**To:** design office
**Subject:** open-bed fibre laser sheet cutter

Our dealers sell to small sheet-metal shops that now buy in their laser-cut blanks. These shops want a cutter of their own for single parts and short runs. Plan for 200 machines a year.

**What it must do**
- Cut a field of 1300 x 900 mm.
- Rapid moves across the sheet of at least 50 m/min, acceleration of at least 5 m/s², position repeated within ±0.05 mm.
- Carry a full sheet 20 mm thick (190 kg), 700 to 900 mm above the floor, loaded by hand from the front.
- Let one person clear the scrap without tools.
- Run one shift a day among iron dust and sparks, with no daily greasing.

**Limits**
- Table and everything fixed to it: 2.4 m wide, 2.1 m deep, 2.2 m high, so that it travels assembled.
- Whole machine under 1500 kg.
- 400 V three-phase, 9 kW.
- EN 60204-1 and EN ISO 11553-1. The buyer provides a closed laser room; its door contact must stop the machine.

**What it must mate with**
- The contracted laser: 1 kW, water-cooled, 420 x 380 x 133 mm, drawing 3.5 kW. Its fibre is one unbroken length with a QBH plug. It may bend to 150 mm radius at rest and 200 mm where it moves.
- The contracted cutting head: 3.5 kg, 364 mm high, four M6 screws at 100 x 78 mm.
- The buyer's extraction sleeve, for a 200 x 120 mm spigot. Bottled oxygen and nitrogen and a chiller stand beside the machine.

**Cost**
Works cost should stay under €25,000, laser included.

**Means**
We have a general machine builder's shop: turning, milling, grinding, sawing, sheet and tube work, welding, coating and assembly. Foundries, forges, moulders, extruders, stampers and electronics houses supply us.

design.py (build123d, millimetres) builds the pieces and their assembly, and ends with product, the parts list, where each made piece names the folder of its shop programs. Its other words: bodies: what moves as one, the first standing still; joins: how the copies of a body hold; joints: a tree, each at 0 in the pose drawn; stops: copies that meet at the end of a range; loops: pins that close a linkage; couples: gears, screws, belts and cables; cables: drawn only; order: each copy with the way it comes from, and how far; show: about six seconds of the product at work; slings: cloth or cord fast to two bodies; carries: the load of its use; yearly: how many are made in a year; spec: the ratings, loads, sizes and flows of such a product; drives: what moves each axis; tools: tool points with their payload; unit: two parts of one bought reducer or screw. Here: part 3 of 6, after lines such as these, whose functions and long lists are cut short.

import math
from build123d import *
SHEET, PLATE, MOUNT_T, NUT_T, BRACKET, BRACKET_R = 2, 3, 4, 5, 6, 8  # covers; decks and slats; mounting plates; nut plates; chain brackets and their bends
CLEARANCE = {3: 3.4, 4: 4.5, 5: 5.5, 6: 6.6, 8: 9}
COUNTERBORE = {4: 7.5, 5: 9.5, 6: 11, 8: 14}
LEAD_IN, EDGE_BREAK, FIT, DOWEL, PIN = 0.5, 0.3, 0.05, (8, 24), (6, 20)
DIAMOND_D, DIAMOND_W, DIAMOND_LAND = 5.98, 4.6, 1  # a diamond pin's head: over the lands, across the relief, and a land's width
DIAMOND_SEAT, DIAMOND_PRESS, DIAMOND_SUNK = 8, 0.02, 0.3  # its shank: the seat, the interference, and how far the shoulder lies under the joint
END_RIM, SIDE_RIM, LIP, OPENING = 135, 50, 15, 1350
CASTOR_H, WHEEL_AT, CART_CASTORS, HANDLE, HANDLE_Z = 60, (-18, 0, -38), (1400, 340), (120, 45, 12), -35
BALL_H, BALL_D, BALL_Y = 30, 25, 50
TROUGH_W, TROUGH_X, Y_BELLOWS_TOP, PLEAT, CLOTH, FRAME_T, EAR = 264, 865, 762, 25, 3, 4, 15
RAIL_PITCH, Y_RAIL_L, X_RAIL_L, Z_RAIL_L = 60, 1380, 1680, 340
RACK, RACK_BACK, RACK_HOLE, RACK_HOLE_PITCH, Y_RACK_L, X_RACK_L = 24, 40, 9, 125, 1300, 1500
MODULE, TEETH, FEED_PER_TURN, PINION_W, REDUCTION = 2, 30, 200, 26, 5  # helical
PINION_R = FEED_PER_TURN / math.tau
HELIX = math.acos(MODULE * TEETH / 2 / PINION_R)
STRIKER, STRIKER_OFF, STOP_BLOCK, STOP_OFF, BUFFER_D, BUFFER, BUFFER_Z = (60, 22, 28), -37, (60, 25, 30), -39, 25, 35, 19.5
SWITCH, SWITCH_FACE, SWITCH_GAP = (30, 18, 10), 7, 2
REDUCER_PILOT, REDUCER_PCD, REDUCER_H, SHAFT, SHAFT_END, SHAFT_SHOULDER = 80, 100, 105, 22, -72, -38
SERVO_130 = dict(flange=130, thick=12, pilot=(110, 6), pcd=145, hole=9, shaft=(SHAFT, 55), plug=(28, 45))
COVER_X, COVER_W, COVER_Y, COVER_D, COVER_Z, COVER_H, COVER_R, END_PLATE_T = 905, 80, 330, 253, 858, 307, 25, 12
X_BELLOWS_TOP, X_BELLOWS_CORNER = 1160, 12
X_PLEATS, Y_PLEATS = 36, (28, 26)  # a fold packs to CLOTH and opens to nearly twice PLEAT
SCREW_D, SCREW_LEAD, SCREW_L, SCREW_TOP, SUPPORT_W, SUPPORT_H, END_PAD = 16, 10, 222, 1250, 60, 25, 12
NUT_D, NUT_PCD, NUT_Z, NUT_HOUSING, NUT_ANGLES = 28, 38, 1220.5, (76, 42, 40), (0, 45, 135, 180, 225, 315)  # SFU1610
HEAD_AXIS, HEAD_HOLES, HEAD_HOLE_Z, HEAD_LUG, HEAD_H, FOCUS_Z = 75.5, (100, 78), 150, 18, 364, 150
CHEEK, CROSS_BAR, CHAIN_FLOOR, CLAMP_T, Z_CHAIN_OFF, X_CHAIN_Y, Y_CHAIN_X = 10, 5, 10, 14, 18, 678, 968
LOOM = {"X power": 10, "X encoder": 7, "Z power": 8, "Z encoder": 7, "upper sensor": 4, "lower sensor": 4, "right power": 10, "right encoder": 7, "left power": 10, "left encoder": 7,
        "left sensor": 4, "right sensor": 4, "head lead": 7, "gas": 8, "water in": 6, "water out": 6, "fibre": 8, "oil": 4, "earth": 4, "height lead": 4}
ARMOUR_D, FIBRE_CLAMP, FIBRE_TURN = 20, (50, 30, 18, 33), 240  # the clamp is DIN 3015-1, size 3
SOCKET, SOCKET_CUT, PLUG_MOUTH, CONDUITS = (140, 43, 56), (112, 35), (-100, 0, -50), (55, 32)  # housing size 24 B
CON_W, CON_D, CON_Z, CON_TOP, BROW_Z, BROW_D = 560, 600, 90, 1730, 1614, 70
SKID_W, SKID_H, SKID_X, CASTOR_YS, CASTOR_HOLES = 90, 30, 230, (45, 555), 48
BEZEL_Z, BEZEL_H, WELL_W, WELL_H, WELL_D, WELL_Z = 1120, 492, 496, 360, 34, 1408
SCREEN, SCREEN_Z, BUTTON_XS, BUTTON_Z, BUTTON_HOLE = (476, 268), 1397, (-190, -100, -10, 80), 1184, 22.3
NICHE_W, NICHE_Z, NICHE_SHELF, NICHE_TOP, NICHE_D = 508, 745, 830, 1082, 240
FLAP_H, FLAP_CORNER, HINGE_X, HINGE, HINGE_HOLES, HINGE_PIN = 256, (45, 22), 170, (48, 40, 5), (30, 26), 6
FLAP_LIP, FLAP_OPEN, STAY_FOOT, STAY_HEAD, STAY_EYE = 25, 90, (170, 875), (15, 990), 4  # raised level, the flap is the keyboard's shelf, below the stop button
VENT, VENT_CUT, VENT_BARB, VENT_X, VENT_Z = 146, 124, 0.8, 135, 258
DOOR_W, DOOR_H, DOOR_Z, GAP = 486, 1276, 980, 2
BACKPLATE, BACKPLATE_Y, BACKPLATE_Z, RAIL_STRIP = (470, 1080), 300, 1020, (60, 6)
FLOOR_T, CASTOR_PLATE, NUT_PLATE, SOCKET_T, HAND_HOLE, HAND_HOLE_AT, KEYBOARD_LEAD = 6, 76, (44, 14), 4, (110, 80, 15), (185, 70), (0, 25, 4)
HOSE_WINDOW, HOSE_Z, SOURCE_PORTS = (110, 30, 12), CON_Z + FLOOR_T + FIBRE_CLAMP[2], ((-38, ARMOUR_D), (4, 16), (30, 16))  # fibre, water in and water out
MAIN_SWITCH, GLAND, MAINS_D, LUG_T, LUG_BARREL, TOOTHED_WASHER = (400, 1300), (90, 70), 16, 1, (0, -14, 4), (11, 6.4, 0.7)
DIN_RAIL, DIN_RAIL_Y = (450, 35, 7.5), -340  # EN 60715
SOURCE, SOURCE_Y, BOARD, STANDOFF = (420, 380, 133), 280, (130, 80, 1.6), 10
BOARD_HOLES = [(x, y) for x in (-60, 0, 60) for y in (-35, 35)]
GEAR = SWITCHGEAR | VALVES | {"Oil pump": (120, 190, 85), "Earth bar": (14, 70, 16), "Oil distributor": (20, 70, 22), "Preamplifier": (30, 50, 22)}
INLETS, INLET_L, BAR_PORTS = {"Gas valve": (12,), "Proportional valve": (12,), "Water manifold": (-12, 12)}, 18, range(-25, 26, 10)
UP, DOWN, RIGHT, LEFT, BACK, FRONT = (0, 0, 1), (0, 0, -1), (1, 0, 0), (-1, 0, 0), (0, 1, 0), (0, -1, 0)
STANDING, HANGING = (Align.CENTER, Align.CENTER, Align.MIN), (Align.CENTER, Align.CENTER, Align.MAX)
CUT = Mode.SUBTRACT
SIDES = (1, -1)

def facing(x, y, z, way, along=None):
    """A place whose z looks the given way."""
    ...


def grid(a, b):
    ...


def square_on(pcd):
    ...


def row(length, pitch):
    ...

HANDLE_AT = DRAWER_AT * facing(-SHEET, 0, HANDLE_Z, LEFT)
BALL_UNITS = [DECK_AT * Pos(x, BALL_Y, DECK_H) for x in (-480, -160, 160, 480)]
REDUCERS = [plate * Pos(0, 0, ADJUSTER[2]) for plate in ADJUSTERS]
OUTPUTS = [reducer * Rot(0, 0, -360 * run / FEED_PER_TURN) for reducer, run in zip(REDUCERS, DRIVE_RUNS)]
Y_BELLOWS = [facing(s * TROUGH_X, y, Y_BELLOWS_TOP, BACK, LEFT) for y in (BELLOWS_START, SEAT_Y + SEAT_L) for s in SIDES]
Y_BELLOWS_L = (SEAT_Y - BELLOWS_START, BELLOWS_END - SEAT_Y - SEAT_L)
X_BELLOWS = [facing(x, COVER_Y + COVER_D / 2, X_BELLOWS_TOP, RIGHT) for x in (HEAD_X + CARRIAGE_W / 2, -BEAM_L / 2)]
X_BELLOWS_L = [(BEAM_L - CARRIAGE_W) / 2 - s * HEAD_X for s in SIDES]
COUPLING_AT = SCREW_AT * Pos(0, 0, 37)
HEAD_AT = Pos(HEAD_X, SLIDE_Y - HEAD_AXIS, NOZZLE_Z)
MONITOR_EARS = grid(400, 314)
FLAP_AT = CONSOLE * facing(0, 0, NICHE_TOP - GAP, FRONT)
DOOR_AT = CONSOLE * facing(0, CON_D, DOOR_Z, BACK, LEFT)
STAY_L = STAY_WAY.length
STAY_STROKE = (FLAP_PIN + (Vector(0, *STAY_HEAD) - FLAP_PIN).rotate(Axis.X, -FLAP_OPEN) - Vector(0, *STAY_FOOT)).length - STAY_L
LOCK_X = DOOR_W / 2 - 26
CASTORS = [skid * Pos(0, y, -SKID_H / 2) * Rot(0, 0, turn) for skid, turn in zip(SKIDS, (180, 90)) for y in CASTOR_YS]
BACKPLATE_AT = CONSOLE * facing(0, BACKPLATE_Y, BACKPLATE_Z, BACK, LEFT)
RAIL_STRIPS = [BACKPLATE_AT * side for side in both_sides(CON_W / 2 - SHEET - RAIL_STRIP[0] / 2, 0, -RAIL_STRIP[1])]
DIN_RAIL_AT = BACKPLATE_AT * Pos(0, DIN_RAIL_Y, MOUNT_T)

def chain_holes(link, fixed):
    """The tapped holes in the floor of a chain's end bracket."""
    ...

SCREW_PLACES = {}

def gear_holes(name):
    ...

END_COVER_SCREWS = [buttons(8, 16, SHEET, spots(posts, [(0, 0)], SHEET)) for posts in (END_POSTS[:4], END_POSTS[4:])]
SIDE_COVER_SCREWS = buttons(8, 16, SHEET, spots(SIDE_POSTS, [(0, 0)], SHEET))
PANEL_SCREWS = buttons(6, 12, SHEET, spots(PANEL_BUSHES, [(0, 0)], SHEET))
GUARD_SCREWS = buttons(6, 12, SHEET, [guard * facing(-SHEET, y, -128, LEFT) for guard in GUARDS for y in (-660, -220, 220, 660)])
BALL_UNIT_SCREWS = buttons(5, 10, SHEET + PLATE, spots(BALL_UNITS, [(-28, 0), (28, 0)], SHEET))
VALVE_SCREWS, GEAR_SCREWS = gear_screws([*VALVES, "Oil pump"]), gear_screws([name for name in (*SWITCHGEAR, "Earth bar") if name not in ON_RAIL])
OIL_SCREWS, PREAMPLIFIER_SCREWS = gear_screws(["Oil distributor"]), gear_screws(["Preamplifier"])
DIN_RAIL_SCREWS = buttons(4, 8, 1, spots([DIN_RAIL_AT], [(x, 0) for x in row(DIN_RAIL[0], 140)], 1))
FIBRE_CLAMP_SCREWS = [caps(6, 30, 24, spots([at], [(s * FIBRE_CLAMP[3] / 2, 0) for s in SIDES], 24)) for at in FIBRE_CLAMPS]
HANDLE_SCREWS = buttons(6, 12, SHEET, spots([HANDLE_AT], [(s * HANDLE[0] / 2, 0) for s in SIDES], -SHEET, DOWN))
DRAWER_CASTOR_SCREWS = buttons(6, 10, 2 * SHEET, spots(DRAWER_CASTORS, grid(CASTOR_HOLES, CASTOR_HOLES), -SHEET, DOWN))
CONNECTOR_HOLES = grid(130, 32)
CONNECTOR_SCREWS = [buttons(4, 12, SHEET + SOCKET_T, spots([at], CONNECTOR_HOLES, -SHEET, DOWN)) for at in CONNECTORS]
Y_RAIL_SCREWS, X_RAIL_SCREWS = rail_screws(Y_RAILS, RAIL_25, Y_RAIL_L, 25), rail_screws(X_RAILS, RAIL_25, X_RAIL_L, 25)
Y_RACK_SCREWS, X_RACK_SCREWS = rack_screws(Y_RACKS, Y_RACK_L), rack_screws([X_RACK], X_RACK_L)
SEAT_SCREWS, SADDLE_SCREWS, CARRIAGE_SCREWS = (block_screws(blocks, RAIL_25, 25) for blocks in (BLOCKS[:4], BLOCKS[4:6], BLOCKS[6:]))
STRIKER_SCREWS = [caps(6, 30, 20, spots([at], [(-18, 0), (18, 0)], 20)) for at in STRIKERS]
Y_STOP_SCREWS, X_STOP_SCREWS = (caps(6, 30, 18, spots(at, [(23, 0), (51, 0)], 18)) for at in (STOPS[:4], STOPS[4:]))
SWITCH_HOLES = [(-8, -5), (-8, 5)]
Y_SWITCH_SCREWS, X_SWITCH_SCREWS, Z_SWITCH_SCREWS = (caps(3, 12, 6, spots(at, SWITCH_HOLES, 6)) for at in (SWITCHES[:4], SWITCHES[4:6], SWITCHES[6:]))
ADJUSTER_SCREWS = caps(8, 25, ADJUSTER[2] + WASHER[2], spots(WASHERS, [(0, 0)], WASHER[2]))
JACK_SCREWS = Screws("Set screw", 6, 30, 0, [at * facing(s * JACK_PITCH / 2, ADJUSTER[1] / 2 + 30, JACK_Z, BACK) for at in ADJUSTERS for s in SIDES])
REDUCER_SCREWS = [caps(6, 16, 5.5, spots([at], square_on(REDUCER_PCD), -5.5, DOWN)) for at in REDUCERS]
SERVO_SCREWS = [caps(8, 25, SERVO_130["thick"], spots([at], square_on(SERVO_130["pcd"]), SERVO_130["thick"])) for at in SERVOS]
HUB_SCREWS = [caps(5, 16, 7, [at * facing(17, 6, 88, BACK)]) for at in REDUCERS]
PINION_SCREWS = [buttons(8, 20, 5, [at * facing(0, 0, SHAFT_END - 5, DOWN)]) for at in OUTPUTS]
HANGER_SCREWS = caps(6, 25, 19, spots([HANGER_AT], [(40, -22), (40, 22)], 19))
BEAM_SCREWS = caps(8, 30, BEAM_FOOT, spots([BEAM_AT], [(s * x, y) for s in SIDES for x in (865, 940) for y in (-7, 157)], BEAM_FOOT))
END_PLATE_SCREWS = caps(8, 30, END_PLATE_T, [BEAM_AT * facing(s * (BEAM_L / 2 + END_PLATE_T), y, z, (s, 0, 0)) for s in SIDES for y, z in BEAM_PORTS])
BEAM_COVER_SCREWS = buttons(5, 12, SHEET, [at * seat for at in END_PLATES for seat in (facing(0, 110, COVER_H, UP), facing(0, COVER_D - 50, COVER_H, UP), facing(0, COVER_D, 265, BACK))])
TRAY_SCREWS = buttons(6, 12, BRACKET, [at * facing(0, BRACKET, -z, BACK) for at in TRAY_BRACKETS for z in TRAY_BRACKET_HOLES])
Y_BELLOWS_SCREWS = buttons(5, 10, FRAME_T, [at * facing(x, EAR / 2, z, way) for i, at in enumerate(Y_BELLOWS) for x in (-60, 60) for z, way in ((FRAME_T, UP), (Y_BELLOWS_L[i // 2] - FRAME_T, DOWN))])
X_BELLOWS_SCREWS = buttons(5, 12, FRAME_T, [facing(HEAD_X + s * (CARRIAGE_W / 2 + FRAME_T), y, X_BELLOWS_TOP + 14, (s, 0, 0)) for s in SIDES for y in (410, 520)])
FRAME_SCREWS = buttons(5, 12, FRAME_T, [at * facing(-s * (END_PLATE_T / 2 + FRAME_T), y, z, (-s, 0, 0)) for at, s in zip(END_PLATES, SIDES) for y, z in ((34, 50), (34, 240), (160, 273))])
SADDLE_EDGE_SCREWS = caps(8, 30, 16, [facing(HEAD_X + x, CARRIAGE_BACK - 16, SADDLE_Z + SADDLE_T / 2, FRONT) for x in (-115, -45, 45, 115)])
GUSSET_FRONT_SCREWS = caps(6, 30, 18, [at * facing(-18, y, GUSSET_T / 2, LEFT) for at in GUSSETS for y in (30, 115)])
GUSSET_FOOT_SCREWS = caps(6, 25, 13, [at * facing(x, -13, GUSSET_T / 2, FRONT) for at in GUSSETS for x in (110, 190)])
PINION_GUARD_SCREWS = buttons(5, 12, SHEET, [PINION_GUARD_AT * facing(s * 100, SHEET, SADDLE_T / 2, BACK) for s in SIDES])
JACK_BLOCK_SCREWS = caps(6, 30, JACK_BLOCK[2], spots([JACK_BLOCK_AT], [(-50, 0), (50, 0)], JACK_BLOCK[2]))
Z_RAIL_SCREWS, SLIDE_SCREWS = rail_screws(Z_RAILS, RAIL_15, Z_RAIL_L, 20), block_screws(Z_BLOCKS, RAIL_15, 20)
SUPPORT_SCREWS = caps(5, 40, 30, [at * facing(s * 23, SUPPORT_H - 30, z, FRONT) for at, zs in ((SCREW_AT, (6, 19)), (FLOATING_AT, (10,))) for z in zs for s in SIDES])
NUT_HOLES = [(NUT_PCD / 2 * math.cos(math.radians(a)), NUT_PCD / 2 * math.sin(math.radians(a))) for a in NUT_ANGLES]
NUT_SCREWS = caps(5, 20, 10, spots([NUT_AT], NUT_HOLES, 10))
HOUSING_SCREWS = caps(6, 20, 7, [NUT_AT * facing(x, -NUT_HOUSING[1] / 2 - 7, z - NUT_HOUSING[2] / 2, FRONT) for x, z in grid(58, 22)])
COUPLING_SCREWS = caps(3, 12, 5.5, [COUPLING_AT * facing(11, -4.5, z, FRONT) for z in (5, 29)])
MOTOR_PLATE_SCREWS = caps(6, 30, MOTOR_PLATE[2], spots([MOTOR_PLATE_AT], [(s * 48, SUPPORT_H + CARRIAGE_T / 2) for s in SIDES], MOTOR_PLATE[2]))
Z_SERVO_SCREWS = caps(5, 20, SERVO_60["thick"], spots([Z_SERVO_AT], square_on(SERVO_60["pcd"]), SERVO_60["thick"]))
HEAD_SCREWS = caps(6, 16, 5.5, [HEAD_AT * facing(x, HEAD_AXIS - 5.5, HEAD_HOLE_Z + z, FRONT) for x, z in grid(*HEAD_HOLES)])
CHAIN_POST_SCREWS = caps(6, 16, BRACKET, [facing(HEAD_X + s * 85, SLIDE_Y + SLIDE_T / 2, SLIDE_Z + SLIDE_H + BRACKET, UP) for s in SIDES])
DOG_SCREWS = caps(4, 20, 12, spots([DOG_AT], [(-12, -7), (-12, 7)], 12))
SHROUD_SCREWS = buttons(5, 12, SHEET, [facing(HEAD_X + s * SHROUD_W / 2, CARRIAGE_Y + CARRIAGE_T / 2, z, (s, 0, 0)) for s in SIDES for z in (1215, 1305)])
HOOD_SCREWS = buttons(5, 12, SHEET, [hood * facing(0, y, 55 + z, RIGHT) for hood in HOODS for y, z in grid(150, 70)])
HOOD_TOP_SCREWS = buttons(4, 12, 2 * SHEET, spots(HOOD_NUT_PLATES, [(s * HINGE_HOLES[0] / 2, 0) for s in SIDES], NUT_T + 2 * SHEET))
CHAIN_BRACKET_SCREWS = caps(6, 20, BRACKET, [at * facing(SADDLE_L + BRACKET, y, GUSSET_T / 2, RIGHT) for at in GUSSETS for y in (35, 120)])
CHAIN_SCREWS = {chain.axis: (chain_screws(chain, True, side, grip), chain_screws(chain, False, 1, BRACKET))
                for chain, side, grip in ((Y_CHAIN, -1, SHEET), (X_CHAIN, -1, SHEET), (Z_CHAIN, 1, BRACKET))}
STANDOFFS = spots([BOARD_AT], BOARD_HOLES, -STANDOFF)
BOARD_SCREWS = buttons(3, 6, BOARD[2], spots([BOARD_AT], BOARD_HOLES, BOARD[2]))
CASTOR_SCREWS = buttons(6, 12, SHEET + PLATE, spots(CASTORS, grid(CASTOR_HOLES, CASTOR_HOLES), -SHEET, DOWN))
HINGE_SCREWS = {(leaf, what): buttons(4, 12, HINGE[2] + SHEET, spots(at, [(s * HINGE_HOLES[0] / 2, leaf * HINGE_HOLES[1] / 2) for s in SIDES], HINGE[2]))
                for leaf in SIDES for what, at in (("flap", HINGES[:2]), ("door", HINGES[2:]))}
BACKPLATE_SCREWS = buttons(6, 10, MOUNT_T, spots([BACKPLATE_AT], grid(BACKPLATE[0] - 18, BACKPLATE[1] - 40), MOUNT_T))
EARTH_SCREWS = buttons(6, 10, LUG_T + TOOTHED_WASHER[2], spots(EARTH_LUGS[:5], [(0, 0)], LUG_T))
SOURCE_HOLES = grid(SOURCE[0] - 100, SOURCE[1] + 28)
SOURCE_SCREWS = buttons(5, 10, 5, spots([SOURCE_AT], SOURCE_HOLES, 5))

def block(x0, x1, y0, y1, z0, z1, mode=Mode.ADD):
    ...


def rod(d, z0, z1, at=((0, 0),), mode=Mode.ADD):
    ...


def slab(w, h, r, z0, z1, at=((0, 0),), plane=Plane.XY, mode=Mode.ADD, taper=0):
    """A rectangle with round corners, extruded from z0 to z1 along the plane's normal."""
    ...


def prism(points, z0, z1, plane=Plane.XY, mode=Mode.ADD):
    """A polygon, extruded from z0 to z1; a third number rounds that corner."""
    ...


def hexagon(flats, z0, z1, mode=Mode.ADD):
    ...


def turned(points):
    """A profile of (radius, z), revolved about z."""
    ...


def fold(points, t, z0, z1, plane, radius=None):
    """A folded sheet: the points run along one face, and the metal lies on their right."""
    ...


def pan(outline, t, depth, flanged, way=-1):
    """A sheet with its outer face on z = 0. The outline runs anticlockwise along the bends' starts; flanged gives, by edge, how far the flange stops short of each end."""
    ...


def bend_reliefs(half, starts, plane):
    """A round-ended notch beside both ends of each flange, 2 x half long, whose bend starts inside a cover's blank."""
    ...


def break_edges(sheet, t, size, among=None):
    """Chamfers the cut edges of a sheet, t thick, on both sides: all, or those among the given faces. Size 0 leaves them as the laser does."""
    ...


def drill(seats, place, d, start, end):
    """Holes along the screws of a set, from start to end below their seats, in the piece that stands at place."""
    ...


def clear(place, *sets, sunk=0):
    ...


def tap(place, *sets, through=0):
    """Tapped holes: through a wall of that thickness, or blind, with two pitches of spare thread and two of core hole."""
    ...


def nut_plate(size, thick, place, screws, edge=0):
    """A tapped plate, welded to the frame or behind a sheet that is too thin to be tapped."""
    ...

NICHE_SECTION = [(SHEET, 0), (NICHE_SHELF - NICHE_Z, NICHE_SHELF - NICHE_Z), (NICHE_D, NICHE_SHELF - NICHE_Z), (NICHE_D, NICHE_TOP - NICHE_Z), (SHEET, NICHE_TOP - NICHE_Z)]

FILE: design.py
def make_castor_plate():
    return nut_plate((CASTOR_PLATE, CASTOR_PLATE), FLOOR_T, CASTORS[0] * Pos(0, 0, PLATE), CASTOR_SCREWS)


def make_skid_cap():
    with BuildPart() as cap:
        slab(SKID_W, SKID_H, 2, -SHEET, 0, plane=Plane.XZ)
    return cap.part


def make_niche():
    with BuildPart() as niche:
        fold(NICHE_SECTION, SHEET, -NICHE_W / 2, NICHE_W / 2, Plane.YZ)
        slab(*HAND_HOLE, NICHE_TOP - NICHE_Z, NICHE_TOP - NICHE_Z + SHEET, [(s * HAND_HOLE_AT[0], HAND_HOLE_AT[1]) for s in SIDES], mode=CUT)  # reach the bezel's nuts and switches
    return niche.part


def make_niche_cheek():
    shelf, high = NICHE_SHELF - NICHE_Z, NICHE_TOP - NICHE_Z
    with BuildPart() as cheek:
        prism([(SHEET, -10), (shelf + 4, shelf - 8), (NICHE_D + 8, shelf - 8), (NICHE_D + 8, high + 8), (SHEET, high + 8)], -SHEET / 2, SHEET / 2, Plane.YZ)
    return cheek.part


def make_bezel(edge=EDGE_BREAK):
    with BuildPart() as bezel:
        slab(CON_W, BEZEL_H, 4, 0, PLATE, [(0, BEZEL_H / 2)])
        slab(WELL_W, WELL_H, 2, 0, PLATE, [(0, WELL_Z - BEZEL_Z)], mode=CUT)
        break_edges(bezel, PLATE, edge)
        rod(BUTTON_HOLE, 0, PLATE, [(x, BUTTON_Z - BEZEL_Z) for x in BUTTON_XS], CUT)  # IEC 60947-5-1, 22 mm
    return bezel.part


def make_screen_well(edge=EDGE_BREAK):
    x, y = WELL_W / 2 - SHEET, WELL_H / 2 - SHEET
    with BuildPart() as well:
        pan([(-x, -y), (x, -y), (x, y), (-x, y)], SHEET, WELL_D, {edge: (0, 0) for edge in range(4)}, 1)
        slab(*SCREEN, 2, 0, SHEET, [(0, SCREEN_Z - WELL_Z)], mode=CUT)
        break_edges(well, SHEET, edge, well.faces(Select.LAST))  # round the window; the rim is welded to the bezel
    return well.part


def make_flap(edge=EDGE_BREAK):
    half, low, (run, rise) = NICHE_W / 2 - GAP - 2 * SHEET, 2 * SHEET - FLAP_H, FLAP_CORNER
    relief, top = SHEET / 2, -10  # the edge steps back beside each lip; the side lips end below the hinge line
    side = [(half - run, low), (half - run, low + relief), (half - relief, low + rise), (half, low + rise), (half, top), (half - relief, top), (half - relief, 0)]
    with BuildPart() as flap:
        pan([(-x, y) for x, y in side[::-1]] + side, SHEET, FLAP_LIP, {i: (0, 0) for i in (2, 6, 10)})
        break_edges(flap, SHEET, edge)
        clear(FLAP_AT, HINGE_SCREWS[-1, "flap"])
    return flap.part


def make_door(edge=EDGE_BREAK):
    x, y = DOOR_W / 2, DOOR_H / 2 - 2 * SHEET
    with BuildPart() as door:
        pan([(-x, -y), (x, -y), (x, y), (-x, y)], SHEET, LIP, {0: (LIP, LIP), 2: (LIP, LIP)})
        bend_reliefs(x - LIP, [-y, y], Plane.XY)
        slab(140, 7, 3, -SHEET, 0, [(s * 90, y - 60 - 18 * i) for s in SIDES for i in range(8)], mode=CUT)  # air outlet
        break_edges(door, SHEET, edge)
        rod(19.3, -SHEET, 0, [(LOCK_X, 0)], CUT)
        clear(DOOR_AT, HINGE_SCREWS[-1, "door"])
    return door.part


def make_door_stop():
    with BuildPart() as strip:
        slab(28, DOOR_H - 60, 2, 0, SHEET)
    return strip.part


def make_backplate_rail():
    with BuildPart() as strip:
        Box(RAIL_STRIP[0], BACKPLATE[1], RAIL_STRIP[1], align=STANDING)
        tap(RAIL_STRIPS[0], BACKPLATE_SCREWS, through=RAIL_STRIP[1])
    return strip.part


def make_backplate():
    with BuildPart() as plate:
        slab(*BACKPLATE, 5, 0, MOUNT_T)
        clear(BACKPLATE_AT, BACKPLATE_SCREWS)
        tap(BACKPLATE_AT, GEAR_SCREWS, DIN_RAIL_SCREWS, through=MOUNT_T)
        drill(STANDOFFS, BACKPLATE_AT, 3, 0, MOUNT_T)
    return plate.part


def make_output_board():
    with BuildPart() as board:
        Box(*BOARD, align=STANDING)
        rod(3.2, 0, BOARD[2], BOARD_HOLES, CUT)
    return board.part


# ---------------------------------------------------------------- bought: guides and drives
def rail_section(size, play=0):
    w, n, h = size["w"] / 2 + play, size["waist"] / 2 + play, size["h"]
    half = [(w, 0), (w, 0.45 * h), (n, 0.58 * h), (n, 0.68 * h), (w, 0.8 * h), (w, 0.95 * h + play), (w - 0.05 * h, h + play)]
    return half + [(-y, z) for y, z in half[::-1]]


def make_rail(size, length):
    with BuildPart() as rail:
        prism(rail_section(size), -length / 2, length / 2, Plane.YZ)
        with Locations(*[(x, 0, size["h"]) for x in row(length, RAIL_PITCH)]):
            CounterBoreHole(size["hole"] / 2, size["head"] / 2, size["sink"])
    return rail.part


def make_guide_block(size):
    long, steel, wide = size["block"]
    with BuildPart() as guide:
        block(-steel / 2, steel / 2, -wide / 2, wide / 2, size["gap"], size["top"])
        block(-long / 2, long / 2, 1 - wide / 2, wide / 2 - 1, size["gap"], size["top"] - 2)  # end caps with wipers
        prism(rail_section(size, 0.15), -long / 2, long / 2, Plane.YZ, CUT)
        rod(size["thread"], size["top"] - size["deep"], size["top"], grid(size["holes"], size["holes"]), CUT)
    return guide.part


FLANK = math.tan(math.radians(20)) / math.cos(HELIX)  # tangent of the transverse pressure angle


def make_rack(length):
    pitch, root = FEED_PER_TURN / TEETH, RACK - 2.25 * MODULE
    wide, narrow = pitch / 4 + MODULE * FLANK, pitch / 4 - 1.25 * MODULE * FLANK
    lean, count = RACK / 2 * math.tan(HELIX), int(length / 2 / pitch) + 2
    teeth = [(i * pitch + x - lean, y) for i in range(-count, count + 1) for x, y in ((-wide, RACK), (-narrow, root), (narrow, root), (wide, RACK))]
    with BuildPart() as rack:
        with BuildSketch():
            Polygon((teeth[-1][0], 0), *teeth[::-1], (teeth[0][0], 0), align=None)
        extrude(amount=RACK / math.cos(HELIX), dir=(math.sin(HELIX), 0, math.cos(HELIX)))
        block(-length / 2, length / 2, -1, RACK + 1, -1, RACK + 1, Mode.INTERSECT)
        with Locations(*[(x, RACK_HOLE, RACK) for x in row(length, RACK_HOLE_PITCH)]):
            CounterBoreHole(3.5, 5.5, 7)
    return rack.part


def make_pinion():
    base, low = PINION_R * math.cos(math.atan(FLANK)), SHAFT_END - 1
    involute = lambda r: math.tan(math.acos(min(base / r, 1))) - math.acos(min(base / r, 1))
    flank = [(r, (FEED_PER_TURN / TEETH / 4 - 0.05) / PINION_R + involute(PINION_R) - involute(r)) for r in (PINION_R - 1.25 * MODULE, PINION_R - 0.5, PINION_R + MODULE)]
    twist = PINION_W * math.tan(HELIX) / PINION_R
    outline = [(r, math.tau * i / TEETH + s * a - twist / 2) for i in range(TEETH) for s in (-1, 1) for r, a in flank[::-s]]
    with BuildPart() as pinion:
        with BuildSketch(Plane.XY.offset(low), mode=Mode.PRIVATE) as teeth:
            Polygon(*[(r * math.sin(a), -r * math.cos(a)) for r, a in outline], align=None)
        add(Solid.extrude_linear_with_rotation(teeth.sketch.face(), (0, 0, low), (0, 0, PINION_W), math.degrees(twist)))
        rod(48, low + PINION_W, SHAFT_SHOULDER)
        rod(SHAFT, low, SHAFT_SHOULDER, mode=CUT)
        block(0, SHAFT / 2 + 2.8, -3, 3, low, SHAFT_SHOULDER, CUT)  # DIN 6885 keyway
    return pinion.part


def key_shape(mode):
    with BuildSketch(Plane.YZ.offset(SHAFT / 2 - 3.5)) as outline:
        with Locations((0, (SHAFT_END + SHAFT_SHOULDER) / 2)):
            SlotOverall(28, 6, rotation=90)
    extrude(outline.sketch, 6, mode=mode)


def make_key():
    with BuildPart() as key:
        key_shape(Mode.ADD)
    return key.part


def make_ring(outer, inner, thick):
    with BuildPart() as ring:
        rod(outer, 0, thick)
        rod(inner, 0, thick, mode=CUT)
    return ring.part


def make_reducer():
    with BuildPart() as case:
        rod(REDUCER_PILOT - 0.04, SHAFT_SHOULDER + 2, 0)
        chamfer(case.edges().sort_by(Axis.Z)[0], 1)
        slab(90, 90, 10, 0, 25)
        rod(88, 25, 78)
        slab(SERVO_130["flange"], SERVO_130["flange"], 14, 78, REDUCER_H)
        for d, z0, z1 in ((35.1, SHAFT_SHOULDER, 10), (72, 9.9, 36), (54, 36, REDUCER_H), (SERVO_130["pilot"][0], REDUCER_H - 7, REDUCER_H)):
            rod(d, z0, z1, mode=CUT)
        tap(REDUCERS[0], REDUCER_SCREWS[0], SERVO_SCREWS[0])
        drill(HUB_SCREWS[0].seats, REDUCERS[0], 12, -70, 0)  # the key reaches the clamp screw
    return case.part


def make_reducer_output():
    with BuildPart() as shaft:
        rod(SHAFT - 0.02, SHAFT_END, SHAFT_SHOULDER)
        chamfer(shaft.edges().sort_by(Axis.Z)[0], 1)
        rod(35, SHAFT_SHOULDER, 10)
        rod(70, 10, 35.9)  # planet carrier
        rod(16, 14, 36, mode=CUT)
        key_shape(CUT)
        tap(OUTPUTS[0], PINION_SCREWS[0])
    return shaft.part


def make_reducer_input():
    with BuildPart() as hub:
        rod(15, 15, 44)  # sun wheel
        rod(50, 44, 96)
        rod(SHAFT, 48, 96, mode=CUT)
        block(0, 25, -1, 1, 70, 96, CUT)  # clamp slit
        clear(REDUCERS[0], HUB_SCREWS[0], sunk=20)
        tap(REDUCERS[0], HUB_SCREWS[0], through=25)
    return hub.part


def servo_plugs(size, length):
    """The mouths of the power plug and the encoder plug."""
    return [facing(0, -size["flange"] / 2 - size["plug"][1], length - z, FRONT) for z in (68, 20)]


def make_servo(size, length):
    wide, (pilot, spigot), (shaft, _) = size["flange"], size["pilot"], size["shaft"]
    with BuildPart() as stator:
        rod(pilot - 0.04, -spigot, 0)
        chamfer(stator.edges().sort_by(Axis.Z)[0], 0.5)
        slab(wide, wide, wide / 10, 0, length - 40)
        slab(wide / 2.4, wide / 2.4, wide / 15, size["thick"], length, grid(wide, wide), mode=CUT)  # flutes over the screws
        rod(0.8 * wide, length - 40, length)  # encoder cap
        with Locations(*servo_plugs(size, length)):
            Cylinder(size["plug"][0] / 2, size["plug"][1] + wide / 6, align=HANGING)
        rod(size["hole"], 0, size["thick"], square_on(size["pcd"]), CUT)
        rod(shaft + 0.1, -spigot, length - 15, mode=CUT)
        rod(wide / 2 + 1, 19.9, length - 59.9, mode=CUT)
    return stator.part


def make_rotor(size, length):
    shaft, out = size["shaft"]
    with BuildPart() as rotor:
        rod(shaft, -out, length - 20)
        chamfer(rotor.edges().sort_by(Axis.Z)[0], 1)
        rod(size["flange"] / 2, 20, length - 60)
    return rotor.part


def make_dowel(d, length):
    with BuildPart() as dowel:
        rod(d, 0, length)
        chamfer(dowel.edges().filter_by(GeomType.CIRCLE), LEAD_IN)
    return dowel.part


def make_diamond_pin():
    """It is pressed in with the head's relief along x, toward the round pin of the pair; the mating piece covers its shoulder."""
    shank, head, half, land = (DIAMOND_SEAT + DIAMOND_PRESS) / 2, DIAMOND_D / 2, PIN[1] / 2, DIAMOND_LAND / 2
    with BuildPart() as pin:
        turned([(0, -half), (shank - LEAD_IN, -half), (shank, LEAD_IN - half), (shank, -DIAMOND_SUNK), (head, -DIAMOND_SUNK), (head, half - LEAD_IN), (head - LEAD_IN, half), (0, half)])
        for s in SIDES:
            prism([(s * DIAMOND_W / 2, 0), (s * land, -head), (s * shank, -head), (s * shank, head), (s * land, head)][::s], -DIAMOND_SUNK, half, mode=CUT)
    return pin.part


def make_buffer():
    with BuildPart() as buffer:
        rod(BUFFER_D, 0, BUFFER)
        fillet(buffer.edges().sort_by(Axis.Z)[-1], 2)
        rod(6, -10, 0)
    return buffer.part


def make_limit_switch():
    with BuildPart() as switch:
        slab(*SWITCH[:2], 1.5, 0, SWITCH[2])
        with Locations(*[(x, y, SWITCH[2]) for x, y in SWITCH_HOLES]):
            CounterBoreHole(1.7, 3, 4)
    return switch.part


def make_ball_screw():
    with BuildPart() as screw:
        rod(10, -SCREW_L - 15, 51)
        chamfer(screw.edges().filter_by(GeomType.CIRCLE), 0.5)
        rod(12, 0, 36)
        rod(SCREW_D, -SCREW_L, 0)
    return screw.part


def make_ball_nut():
    with BuildPart() as nut:
        rod(48, 0, 10)
        block(-24, 24, -20, 20, 0, 10, Mode.INTERSECT)
        rod(NUT_D - 0.04, -47, 0)
        chamfer(nut.edges().sort_by(Axis.Z)[0], 0.8)
        rod(5.5, 0, 10, NUT_HOLES, CUT)
        rod(SCREW_D + 0.4, -47, 10, mode=CUT)
    return nut.part


def make_support(place, long, seat, wide):
    """BK12 or BF12 block, with the room for its bearing."""
    with BuildPart() as support:
        block(-SUPPORT_W / 2, SUPPORT_W / 2, SUPPORT_H - 30, SUPPORT_H, 0, long)
        block(-17, 17, -18, 0, 0, long)
        rod(21, 0, long, mode=CUT)
        rod(seat, (long - wide) / 2, (long + wide) / 2, mode=CUT)
        clear(place, SUPPORT_SCREWS)
    return support.part


def make_support_bearing(long, seat, wide, bore):
    """Inner rings, balls and collars."""
    with BuildPart() as bearing:
        rod(seat - 0.1, (long - wide) / 2 + 0.05, (long + wide) / 2 - 0.05)
        rod(18, 0, long + (bore > 10))
        rod(bore, 0, long + 1, mode=CUT)
    return bearing.part


def make_nut(d, flats, high):
    with BuildPart() as nut:
        hexagon(flats, 0, high)
        rod(d, 0, high, mode=CUT)
    return nut.part


def make_coupling():
    with BuildPart() as coupling:
        turned([(5, 0), (16, 0), (16, 11), (13, 11), (13, 23), (16, 23), (16, 34), (7, 34), (7, 17), (5, 17)])
        for z in (0, 23):
            block(0, 16, -1, 1, z, z + 11, CUT)  # clamp slits
        clear(COUPLING_AT, COUPLING_SCREWS)
        drill(COUPLING_SCREWS.seats, COUPLING_AT, 6, -15, 0)
        tap(COUPLING_AT, COUPLING_SCREWS, through=15)
    return coupling.part


# ---------------------------------------------------------------- bought: cutting head
OPTICS = {"Lower window": (86, 5), "Collimator": (222, 8), "Upper window": (250, 4)}  # height over the nozzle, thickness
WATER_PORTS, GAS_PORT, HEAD_PLUG = ((50, -18, 132), (50, 4, 184), (50, -18, 258), (50, 4, 258)), (-52, -18, 70), (-50, 4, 250)
PLUG_L, PLUG_WATER = 120, ((24, 0, 25), (24, 0, 65))
BAYONET, BAYONET_ROOM = (344, 348), 0.2  # floor and roof of the lugs' pocket; the lugs keep clear of both, so that the plug seats on its shoulder


def make_head_body():
    section = [(-34, 34), (-34, -24), (-22, -35), (22, -35), (34, -24), (34, 34)]
    with BuildPart() as head:
        prism(section, 44, 275)
        slab(76, 44, 4, 102, 323, [(0, HEAD_AXIS - 22)])  # focus motor and its driver
        for z in (HEAD_HOLE_Z - HEAD_HOLES[1] / 2, HEAD_HOLE_Z + HEAD_HOLES[1] / 2):
            slab(120, HEAD_LUG, 5, -HEAD_AXIS, 12 - HEAD_AXIS, [(0, z)], Plane.XZ)  # lugs
        turned([(0, 22), (17, 22), (17, 28), (21, 28), (28, 44), (0, 44)])  # sensing cone
        turned([(0, 275), (22.5, 275), (22.5, 337), (14, 337), (14, 348), (0, 348)])  # QBH socket
        for z0, z1 in ((79, 97), (226, 244)):
            block(-22, 22, -38, -35, z0, z1)  # window and lens drawers
        prism([(-11, 104), (11, 104), (15, 196), (-15, 196)], 35, 36, Plane.XZ)
        with Locations(*[facing(s * 26, -44, 88, FRONT) for s in SIDES]):
            Cylinder(6.5, 20, align=HANGING)  # drawer screws
        for x, y, z in (*WATER_PORTS, GAS_PORT, HEAD_PLUG):
            block(0, x + math.copysign(6, x), y - 6, y + 6, z - 6, z + 6)
            rod(11, z, z + 24, [(x, y)])
        clear(HEAD_AT, HEAD_SCREWS, sunk=7)
        for d, z0, z1 in ((12, 22, 60), (26, 60, 300), (40.2, FOCUS_Z - 22, FOCUS_Z + 22), (16, 300, 348)):
            rod(d, z0, z1, mode=CUT)
        block(-11.5, 11.5, -2.05, 2.05, *BAYONET, CUT)  # keys the plug's lugs
        for z, thick in OPTICS.values():
            rod(30, z, z + thick, mode=CUT)
    return head.part


def make_lens_carrier():
    with BuildPart() as carrier:
        turned([(13, -10), (20, -10), (20, 10), (13, 10), (13, 4), (15, 4), (15, -4), (13, -4)])
    return carrier.part


def make_optic(thick, crown=0):
    with BuildPart() as optic:
        rod(30, 0, thick)
        if crown:
            with BuildSketch(Plane.XZ):
                with BuildLine():
                    Polyline((0, thick + crown), (0, thick), (12.5, thick))
                    TangentArc((0, thick + crown), (12.5, thick), tangent=(1, 0))
                make_face()
            revolve()
    return optic.part


def make_nozzle():
    with BuildPart() as nozzle:
        turned([(0.75, 0), (2.5, 0), (14, 8), (14, 10), (5.5, 10), (5.5, 15), (4, 15)])
    return nozzle.part


def make_lock_ring():
    with BuildPart() as ring:
        turned([(12, 17), (20.5, 17), (20.5, 28), (17, 28), (17, 22), (12, 22)])
        with Locations((0, 0, 17)):
            with PolarLocations(21.5, 12):
                Cylinder(2, 11, align=STANDING, mode=CUT)
    return ring.part


def make_fibre_collar():
    """The socket's bayonet ring, turned a quarter over the plug's lugs."""
    with BuildPart() as collar:
        turned([(8, 348), (14, 348), (14, 337), (18, 337), (18, 350), (14, HEAD_H), (8, HEAD_H)])
        block(-2.2, 2.2, -11.5, 11.5, 348, HEAD_H, CUT)
    return collar.part


def make_fibre_plug():
    with BuildPart() as plug:
        turned([(0, -50), (7.95, -50), (7.95, 0), (12, 0), (12, 90), (7, PLUG_L), (0, PLUG_L)])
        block(-11, 11, -2, 2, BAYONET[0] + BAYONET_ROOM - HEAD_H, BAYONET[1] - BAYONET_ROOM - HEAD_H)  # bayonet lugs
        with Locations(*[facing(*port, RIGHT) for port in PLUG_WATER]):
            Cylinder(5, 15, align=HANGING)
    return plug.part


# ---------------------------------------------------------------- bought: bellows and chains
def pleats(wide, legs, length, count, corner=0):
    """Bellows of a U section, top on y = 0, along z, with a frame at each end."""
    def edge(inset):
        x, y = wide / 2 - inset, -inset
        top = [(-x, y - corner), (corner - x, y), (x - corner, y), (x, y - corner)] if corner else [(-x, y), (x, y)]
        return [(-x, -legs[0]), *top, (x, -legs[1])]

    def section(inset, band):
        return edge(inset + band) + edge(inset)[::-1]
    step = (length - 2 * FRAME_T) / (2 * count)
    folds = [Wire.make_polygon([(x, y, FRAME_T + i * step) for x, y in section(0 if i % 2 else PLEAT, CLOTH)]) for i in range(2 * count + 1)]
    add(Solid.make_loft(folds, ruled=True))
    for z in (0, length - FRAME_T):
        prism(section(0, PLEAT + CLOTH + 0.5), z, z + FRAME_T)


def make_y_bellows(which):
    length = Y_BELLOWS_L[which]
    with BuildPart() as bellows:
        pleats(TROUGH_W, (34, 34), length, Y_PLEATS[which])
        for z in (0, length - FRAME_T):
            block(-80, 80, 0, EAR, z, z + FRAME_T)
        clear(Y_BELLOWS[2 * which], Y_BELLOWS_SCREWS)
    return bellows.part


def make_x_bellows(which):
    length = X_BELLOWS_L[which]
    ear = which * (length - FRAME_T)
    with BuildPart() as bellows:
        pleats(COVER_D - 10, (X_BELLOWS_TOP - COVER_Z - 4, 100), length, X_PLEATS, X_BELLOWS_CORNER)
        block(-60, 80, 0, 22, ear, ear + FRAME_T)
        with Locations(*[X_BELLOWS[which].inverse() * seat for seat in FRAME_SCREWS.seats[3 * which:3 * which + 3]]):
            Box(20, 20, FRAME_T, align=HANGING)  # tabs toward the end plate
        clear(X_BELLOWS[which], X_BELLOWS_SCREWS, FRAME_SCREWS)
    return bellows.part


def link_cheeks(size, eye, pin):
    """Side plates: an outer leaf with an eye at x = 0, an inner leaf with a pin one pitch on."""
    pitch, half, r = size["pitch"], size["w"] / 2, size["h"] / 2
    x0, x1 = (r + 1) * eye, pitch - (r + 1) * pin
    for s in SIDES:
        side = Plane((0, s * (half - CHEEK), 0), RIGHT, (0, s, 0))
        block(x0, x1, s * (half - CHEEK), s * half, -r, r)
        for wanted, x, root, z0, z1 in ((eye, 0, x0, CHEEK / 2 + 0.15, CHEEK), (pin, pitch, x1, 0, CHEEK / 2 - 0.15)):
            if wanted:
                with BuildSketch(side.offset(z0)) as leaf:
                    with Locations((x, 0)):
                        Circle(r)
                    with Locations(((x + root) / 2, 0)):
                        Rectangle(abs(root - x), 2 * r)
                extrude(leaf.sketch, z1 - z0)
                with Locations(side.location * Pos(x, 0, 0)):
                    Cylinder(8 if x else 8.15, CHEEK, align=STANDING, mode=Mode.ADD if x else CUT)
    return x0, x1


def make_link(size):
    inner, r = size["w"] / 2 - CHEEK, size["h"] / 2
    with BuildPart() as link:
        x0, x1 = link_cheeks(size, True, True)
        for s in SIDES:
            block(x0, x1, -inner, inner, s * (r - CROSS_BAR), s * r)
        if size["closed"]:
            block(2, size["pitch"] - 2, 0.5 - inner, inner - 0.5, -r, 2 - r)
            block(10, size["pitch"] - 10, 0.5 - inner, inner - 0.5, r - 2, r)
        else:
            for face in (-size["w"] / 2, size["w"] / 2 - 1):
                slab(38, 14, 6, face, face + 1, [(30, 0)], Plane.XZ, CUT)  # sunk field in each cheek
    return link.part


def make_chain_end(size, fixed, side):
    """An end bracket; side says whether its floor lies inside (1) or outside (-1) the bend."""
    floor = sorted((side * (size["h"] / 2 + 1), side * (size["h"] / 2 + 1 - CHAIN_FLOOR)))
    with BuildPart() as end:
        x0, x1 = link_cheeks(size, not fixed, fixed)
        block(x0, x1, -size["w"] / 2, size["w"] / 2, *floor)
        rod(6, *floor, chain_holes(size, fixed), CUT)
        if size["closed"]:
            inner, r = size["w"] / 2 - CHEEK, size["h"] / 2
            block(x0, x1, -inner, inner, -r, CROSS_BAR - r)
            block(2, size["pitch"] + (-2 if fixed else 25), 0.5 - inner, inner - 0.5, -r, 2 - r)  # lid
    return end.part


def make_cable_clamp(size, lanes):
    """A slit rubber block that grips each cable in an end bracket."""
    with BuildPart() as clamp:
        Box(CLAMP_T, size["w"] - 2 * CHEEK, size["h"] + 2 - 2 * CHAIN_FLOOR)
        for name, (u, v) in lanes.items():
            with Locations(facing(0, u, v, RIGHT)):
                Cylinder(LOOM[name] / 2, CLAMP_T, mode=CUT)
    return clamp.part


def make_grommet(window, wall, passages=()):
    """Lines a window in a wall that lies on z = 0. Where it has passages (x, y, diameter), a slit membrane closes the rest."""
    w, h, r = window
    with BuildPart() as grommet:
        slab(w, h, r, 0, wall)
        for z in (-2, wall):
            slab(w + 3, h + 3, r + 1.5, z, z + 2)
        slab(w - 2.8, h - 2.8, r - 1.4, 2 if passages else -2, wall + 2, mode=CUT)
        for x, y, d in passages:
            rod(d, -2, 2, [(x, y)], CUT)
    return grommet.part


# ---------------------------------------------------------------- bought: fittings and switchgear
def make_ball_unit():
    with BuildPart() as unit:
        prism([(-42, 0, 8), (0, -26, 20), (42, 0, 8), (0, 26, 20)], 0, SHEET)
        turned([(0, 0), (19, 0), (19, 16), (13, 23), (0, 23)])
        with Locations((0, 0, BALL_H - BALL_D / 2)):
            Sphere(BALL_D / 2)
        clear(BALL_UNITS[0], BALL_UNIT_SCREWS)
    return unit.part


def make_switchgear(name):
    """A case on a foot with two ears; terminal ledges above and below, and cooling ribs on the wide ones."""
    w, h, deep = GEAR[name]
    with BuildPart() as case:
        slab(w, h, 2, 0, 0.75 * deep)
        slab(w, 0.6 * h, 2, 0.75 * deep, deep)
        if w > 80:
            with Locations(*[(s * w / 2, 0, z) for s in SIDES for z in range(10, int(0.7 * deep), 12)]):
                Box(6, 0.8 * h, 4, mode=CUT)
        slab(20, 20, 3, 0, PLATE, gear_holes(name))
        rod(CLEARANCE[4], 0, PLATE, gear_holes(name), CUT)
    return case.part


def make_din_rail():
    long, wide, high = DIN_RAIL
    half = [(13.5, 0), (13.5, high - 1), (wide / 2, high - 1), (wide / 2, high), (12.5, high), (12.5, 1)]
    with BuildPart() as rail:
        prism(half + [(-y, z) for y, z in half[::-1]], -long / 2, long / 2, Plane.YZ)
        clear(DIN_RAIL_AT, DIN_RAIL_SCREWS)
    return rail.part


def make_rail_device(name):
    """A case with terminal ledges, whose two spring clips catch behind the edges of the EN 60715 rail."""
    w, h, deep = GEAR[name]
    half, high = DIN_RAIL[1] / 2 + 0.1, DIN_RAIL[2]
    with BuildPart() as case:
        slab(w, h, 2, 2, 0.75 * deep)
        slab(w, 0.6 * h, 2, 0.75 * deep, deep)
        block(-w, w, -half, half, 0, high, CUT)
        for s in SIDES:
            for y in (half - 1, half + 1.5):
                block(-w, w, s * y, s * (y + 1), 0, 25, CUT)
            prism([(s * half, 2), (s * half, high - 1), (s * (half - 0.8), high - 1)][::s], -w / 2, w / 2, Plane.YZ)
    return case.part


def inlets(name):
    """The mouths of the hose couplings under a valve."""
    _, h, deep = GEAR[name]
    return [(x, -h / 2 - INLET_L, 0.6 * deep) for x in INLETS.get(name, ())]


def make_valve(name):
    w, h, deep = GEAR[name]
    with BuildPart() as valve:
        block(-w / 2, w / 2, -h / 2, -h / 8, 0, deep)  # ported body
        slab(w - 4, 5 * h / 8, 4, 0, deep - 4, [(0, 3 * h / 16)])  # coil
        slab(20, 20, 3, 0, PLATE, gear_holes(name))
        rod(CLEARANCE[4], 0, PLATE, gear_holes(name), CUT)
        for inlet in inlets(name):
            with Locations(facing(*inlet, FRONT)):
                Cylinder(5.5, INLET_L, align=HANGING)
    return valve.part


def make_oil_pump():
    w, h, deep = GEAR["Oil pump"]
    with BuildPart() as pump:
        slab(w, w, 6, 0, deep, [(0, (w - h) / 2)])  # tank
        block(-w / 2, 5, 0, h / 2, 0, deep - 15)  # motor
        with Locations(facing(33, w - h / 2, deep - 30, BACK)):
            Cylinder(20, 15, align=STANDING)  # filler cap
        slab(20, 20, 3, 0, PLATE, gear_holes("Oil pump"))
        rod(CLEARANCE[4], 0, PLATE, gear_holes("Oil pump"), CUT)
    return pump.part


def make_bar(name):
    """A bar with a row of six ports or terminals."""
    w, h, deep = GEAR[name]
    with BuildPart() as bar:
        slab(w, h + 32, 3, 0, PLATE)
        Box(w, h, deep - 6, align=STANDING)
        rod(8, deep - 6, deep, [(0, y) for y in BAR_PORTS])
        rod(CLEARANCE[4], 0, PLATE, gear_holes(name), CUT)
    return bar.part


def make_socket():
    long, wide, high = SOCKET
    with BuildPart() as socket:
        slab(long, wide, 4, 0, SOCKET_T)
        slab(SOCKET_CUT[0], wide - 3, 4, SOCKET_T, high)
        slab(SOCKET_CUT[0] - 1, SOCKET_CUT[1] - 1, 3, -8, 0)
        rod(CLEARANCE[4], 0, SOCKET_T, CONNECTOR_HOLES, CUT)
    return socket.part


def make_plug(conduit):
    with BuildPart() as hood:
        slab(120, SOCKET[1], 6, -84, -8)
        with Locations(facing(*PLUG_MOUTH, LEFT)):
            Cylinder(18, 50, align=HANGING)
            Cylinder(conduit / 2 + 4, 30, align=HANGING)  # grips the conduit
    return hood.part


def make_fibre_clamp():
    """One of the two equal halves."""
    with BuildPart() as half:
        Box(*FIBRE_CLAMP[:3], align=STANDING)
        with Locations(facing(0, 0, 0, FRONT)):
            Cylinder(ARMOUR_D / 2, FIBRE_CLAMP[1], mode=CUT)
        with Locations(*[(s * FIBRE_CLAMP[3] / 2, 0, FIBRE_CLAMP[2]) for s in SIDES]):
            CounterBoreHole(CLEARANCE[6] / 2, COUNTERBORE[6] / 2, 12)
    return half.part

def make_handle():
    span, high, d = HANDLE
    with BuildPart() as handle:
        with BuildLine(Plane.XZ):
            FilletPolyline((-span / 2, 0), (-span / 2, high - d / 2), (span / 2, high - d / 2), (span / 2, 0), radius=18)
        with BuildSketch():
            with Locations((-span / 2, 0)):
                Circle(d / 2)
        sweep()
        tap(HANDLE_AT, HANDLE_SCREWS)
    return handle.part


def make_castor_fork():
    with BuildPart() as fork:
        slab(62, 62, 5, -SHEET, 0)
        rod(42, -12, -SHEET)
        for y in (13, -15):
            prism([(15, -12), (-15, -12), (-28, -47, 5), (-10, -47, 5)], y, y + 2, Plane.XZ)
        with Locations(facing(*WHEEL_AT, FRONT)):
            Cylinder(4, 36)
        rod(CLEARANCE[6], -SHEET, 0, grid(CASTOR_HOLES, CASTOR_HOLES), CUT)
    return fork.part


def make_castor_wheel():
    with BuildPart() as wheel:
        Cylinder(CASTOR_H + WHEEL_AT[2], 25)
        fillet(wheel.edges().filter_by(GeomType.CIRCLE), 3)
        Hole(4.1)
    return wheel.part


def make_hinge_leaf(side):
    long, wide, thick = HINGE
    with BuildPart() as leaf:
        slab(long, wide / 2 - 6.5, 3, 0, thick, [(0, side * (wide / 4 + 3.25))])
        for x0, x1 in ((-long / 2 + 3, -9), (9, long / 2 - 3)) if side > 0 else ((-8.9, 8.9),):
            block(x0, x1, 0, side * 8, 1, thick)
            with Locations(facing(x0, 0, HINGE_PIN, RIGHT)):
                Cylinder(5.5, x1 - x0, align=STANDING)
        with Locations(facing(0, 0, HINGE_PIN, RIGHT)):
            Cylinder(2.5, 20, mode=Mode.ADD if side > 0 else CUT)
        rod(CLEARANCE[4], 0, thick, [(s * HINGE_HOLES[0] / 2, side * HINGE_HOLES[1] / 2) for s in SIDES], CUT)
    return leaf.part


def make_stay_tube():
    """The rod's button runs in the slot, and locks at its far end until the flap is lifted again; the pawl isn't drawn"""
    with BuildPart() as sleeve:
        slab(30, 18, 8, 0, STAY_EYE, [(6, 0)])
        block(10, STAY_L - 12, -9, 9, 0, 3 * STAY_EYE)
        block(12, STAY_L, -6.1, 6.1, STAY_EYE - 0.1, 2 * STAY_EYE + 0.1, CUT)
        block(17.5, 22.5 + STAY_STROKE, -2.6, 2.6, 2 * STAY_EYE, 3 * STAY_EYE, CUT)
        rod(8.1, 0, STAY_EYE, mode=CUT)
    return sleeve.part


def make_stay_rod():
    with BuildPart() as bar:
        block(13, STAY_L, -6, 6, STAY_EYE, 2 * STAY_EYE)
        rod(16, STAY_EYE, 2 * STAY_EYE, [(STAY_L, 0)])
        rod(8.1, STAY_EYE, 2 * STAY_EYE, [(STAY_L, 0)], CUT)
        block(17.5, 22.5, -2.5, 2.5, 2 * STAY_EYE, 3 * STAY_EYE + 1)  # button
    return bar.part


def make_stay_pivot():
    with BuildPart() as pivot:
        turned([(0, -10), (3, -10), (3, 0), (4, 0), (4, STAY_EYE + 0.2), (6.5, STAY_EYE + 0.2), (6.5, 8), (0, 8)])
        hexagon(4, 5, 8, CUT)
    return pivot.part


def make_filter_fan():
    """It snaps into its cut-out, and its mat is changed from outside."""
    side, catch = VENT_CUT / 2 - 0.3, -SHEET - 0.3
    latch = [(side - 2, -25), (side, -25), (side, -9), (VENT_CUT / 2 + VENT_BARB, catch), (side, catch), (side, -0.5), (side - 2, -0.5)]
    with BuildPart() as fan:
        slab(VENT, VENT, 5, 0, 10)
        chamfer(fan.edges().group_by(Axis.Z)[-1], 2)
        slab(2 * side, 2 * side, 4, -55, 0)
        rod(114, -55, 4, mode=CUT)
        with Locations(*[(0, y, 7) for y in range(-55, 56, 10)]):
            Box(118, 4, 14, rotation=(35, 0, 0), mode=CUT)  # louvres
        rod(46, -55, -20)
        block(-60, 60, -4, 4, -55, -51)
        with Locations((0, 0, -35)):
            with PolarLocations(38, 5):
                Box(34, 28, 1.5, rotation=(35, 0, 0))
        for s, y in grid(2, 90):
            block(s * (side - 4), s * side, y - 8, y + 8, -25, 0, CUT)
            prism([(s * x, z) for x, z in latch[::int(s)]], -y - 6, -y + 6, Plane.XZ)
    return fan.part


def make_monitor():
    with BuildPart() as monitor:
        slab(SCREEN[0] + 18, SCREEN[1] + 22, 3, 0, 18)
        slab(320, 200, 8, 18, 45)
        slab(24, 26, 3, 0, SHEET, MONITOR_EARS)
        rod(CLEARANCE[6], 0, SHEET, MONITOR_EARS, CUT)
    return monitor.part


def make_weld_stud():
    with BuildPart() as stud:
        rod(5.5, 0, 0.8)
        rod(4, 0, 10)
    return stud.part


def make_flange_nut():
    with BuildPart() as nut:
        hexagon(7, 0, 4.5)
        rod(10, 0, 1)
        rod(4, 0, 4.5, mode=CUT)
    return nut.part


def make_operator():
    """Collar and threaded barrel of a 22 mm panel control."""
    with BuildPart() as collar:
        turned([(0, -14), (11, -14), (11, 0), (15, 0), (15, 8), (13, 11), (0, 11)])
    return collar.part


def make_button_cap(d, high):
    with BuildPart() as cap:
        rod(d, max(high - 14, 0), high)
        fillet(cap.edges().sort_by(Axis.Z)[-1], d / 6)
        rod(20, 0, high / 2)
    return cap.part


def make_key_core():
    with BuildPart() as core:
        rod(18, 0, 5)
        block(-1, 1, -5, 5, 1, 5, CUT)
    return core.part


def make_contact_block(wide=30, high=42, deep=45):
    with BuildPart() as contacts:
        slab(wide, high, 3, -deep, 0)
        rod(22, -14, 0, mode=CUT)
    return contacts.part


def make_main_switch():
    with BuildPart() as switch:
        rod(22, -14, 0)
        slab(64, 64, 5, 0, 6)
        rod(44, 6, 16)
        slab(12, 50, 4, 16, 34)
    return switch.part


def make_beacon():
    with BuildPart() as beacon:
        rod(50, 0, 42)
        fillet(beacon.edges().sort_by(Axis.Z)[-1], 8)
        rod(22, -20, 0)
    return beacon.part


def make_gland(d=25, flats=30, bore=MAINS_D):
    with BuildPart() as gland:
        rod(d, -10, 0)
        hexagon(flats, 0, 6)
        rod(flats - 1, 6, 28)
        rod(bore, -10, 28, mode=CUT)
    return gland.part


def make_lock_barrel():
    with BuildPart() as barrel:
        turned([(6.55, -16), (9.5, -16), (9.5, 0), (11.5, 0), (10.5, 2.5), (6.55, 2.5)])
    return barrel.part


def make_lock_cam():
    with BuildPart() as cam:
        rod(13, -18.1, 2.5)
        fold([(-9, -16.1), (16, -16.1), (16, -2 * SHEET - 0.8), (38, -2 * SHEET - 0.8)], 2, -8, 8, Plane.XZ, 1)
        block(-4, 4, -1, 1, -3, 2.5, CUT)
    return cam.part


def make_lock_handle():
    with BuildPart() as handle:
        block(-4, 4, -1, 1, -3, 3)  # drives the cam
        rod(22, 3, 16)
        slab(70, 16, 7, 16, 34)
        block(-4, 4, -1, 1, 28, 34, CUT)  # keyway
    return handle.part


def make_laser_source():
    wide, deep, high = SOURCE
    with BuildPart() as source:
        slab(wide, deep, 4, 0, high)
        slab(wide - 20, deep + 50, 4, 0, 5)
        rod(CLEARANCE[5], 0, 5, SOURCE_HOLES, CUT)
        with Locations(*[facing(x, deep / 2, HOSE_Z - CON_Z - FLOOR_T, BACK) for x, _ in SOURCE_PORTS]):
            Cylinder(10, 25, align=STANDING)
    return source.part


def make_keyboard():
    with BuildPart() as keyboard:
        slab(400, 125, 6, 0, 14)
        with Locations(*[(0, y, 14) for y in range(-48, 30, 19)]):
            Box(380, 16, 5, align=STANDING)
    return keyboard.part


def make_earth_lug():
    x, y, high = LUG_BARREL
    with BuildPart() as lug:
        rod(12, 0, 1)
        block(-3, 3, y, 0, 0, 1)
        slab(6, 8, 1, 0, high, [(x, y)])  # crimp
        rod(6.4, 0, 1, mode=CUT)
    return lug.part


def make_standoff():
    with BuildPart() as standoff:
        hexagon(5.5, 0, STANDOFF)
        rod(3, -6, 0)
        rod(3, STANDOFF - 6, STANDOFF, mode=CUT)
    return standoff.part


def make_levelling_bolt():
    with BuildPart() as bolt:
        hexagon(30, 0, 12.5)
        rod(20, -60, 0)
    return bolt.part


def make_screw(kind, d, length):
    with BuildPart() as screw:
        rod(d, -length, 0)
        if kind == "Cap screw":
            rod({3: 5.5, 4: 7, 5: 8.5, 6: 10, 8: 13}[d], 0, d)
            hexagon({3: 2.5, 4: 3, 5: 4, 6: 5, 8: 6}[d], 0.45 * d, d, CUT)
        elif kind == "Button screw":
            r = {3: 5.7, 4: 7.6, 5: 9.5, 6: 10.5, 8: 14}[d] / 2
            turned([(0, 0), (r, 0), (r, 0.08 * d), (0.9 * r, 0.22 * d), (0.48 * r, 0.55 * d), (0, 0.55 * d)])
            hexagon({3: 2, 4: 2.5, 5: 3, 6: 4, 8: 5}[d], 0.2 * d, d, CUT)
        else:
            hexagon(d / 2, -d / 2, 0, CUT)
    return screw.part


def copies(piece, places):
    return [place * piece for place in places]


def dowels(size, places):
    return copies(make_dowel(*size), [place * Pos(0, 0, -size[1] / 2) for place in places])


def screws(kind, d, length):
    return copies(make_screw(kind, d, length), SCREW_PLACES[kind, d, length])


# ---------------------------------------------------------------- cables
def node(body, at, way):
    return [body, [round(v, 1) for v in at], [round(v, 3) for v in Vector(way).normalized()]]
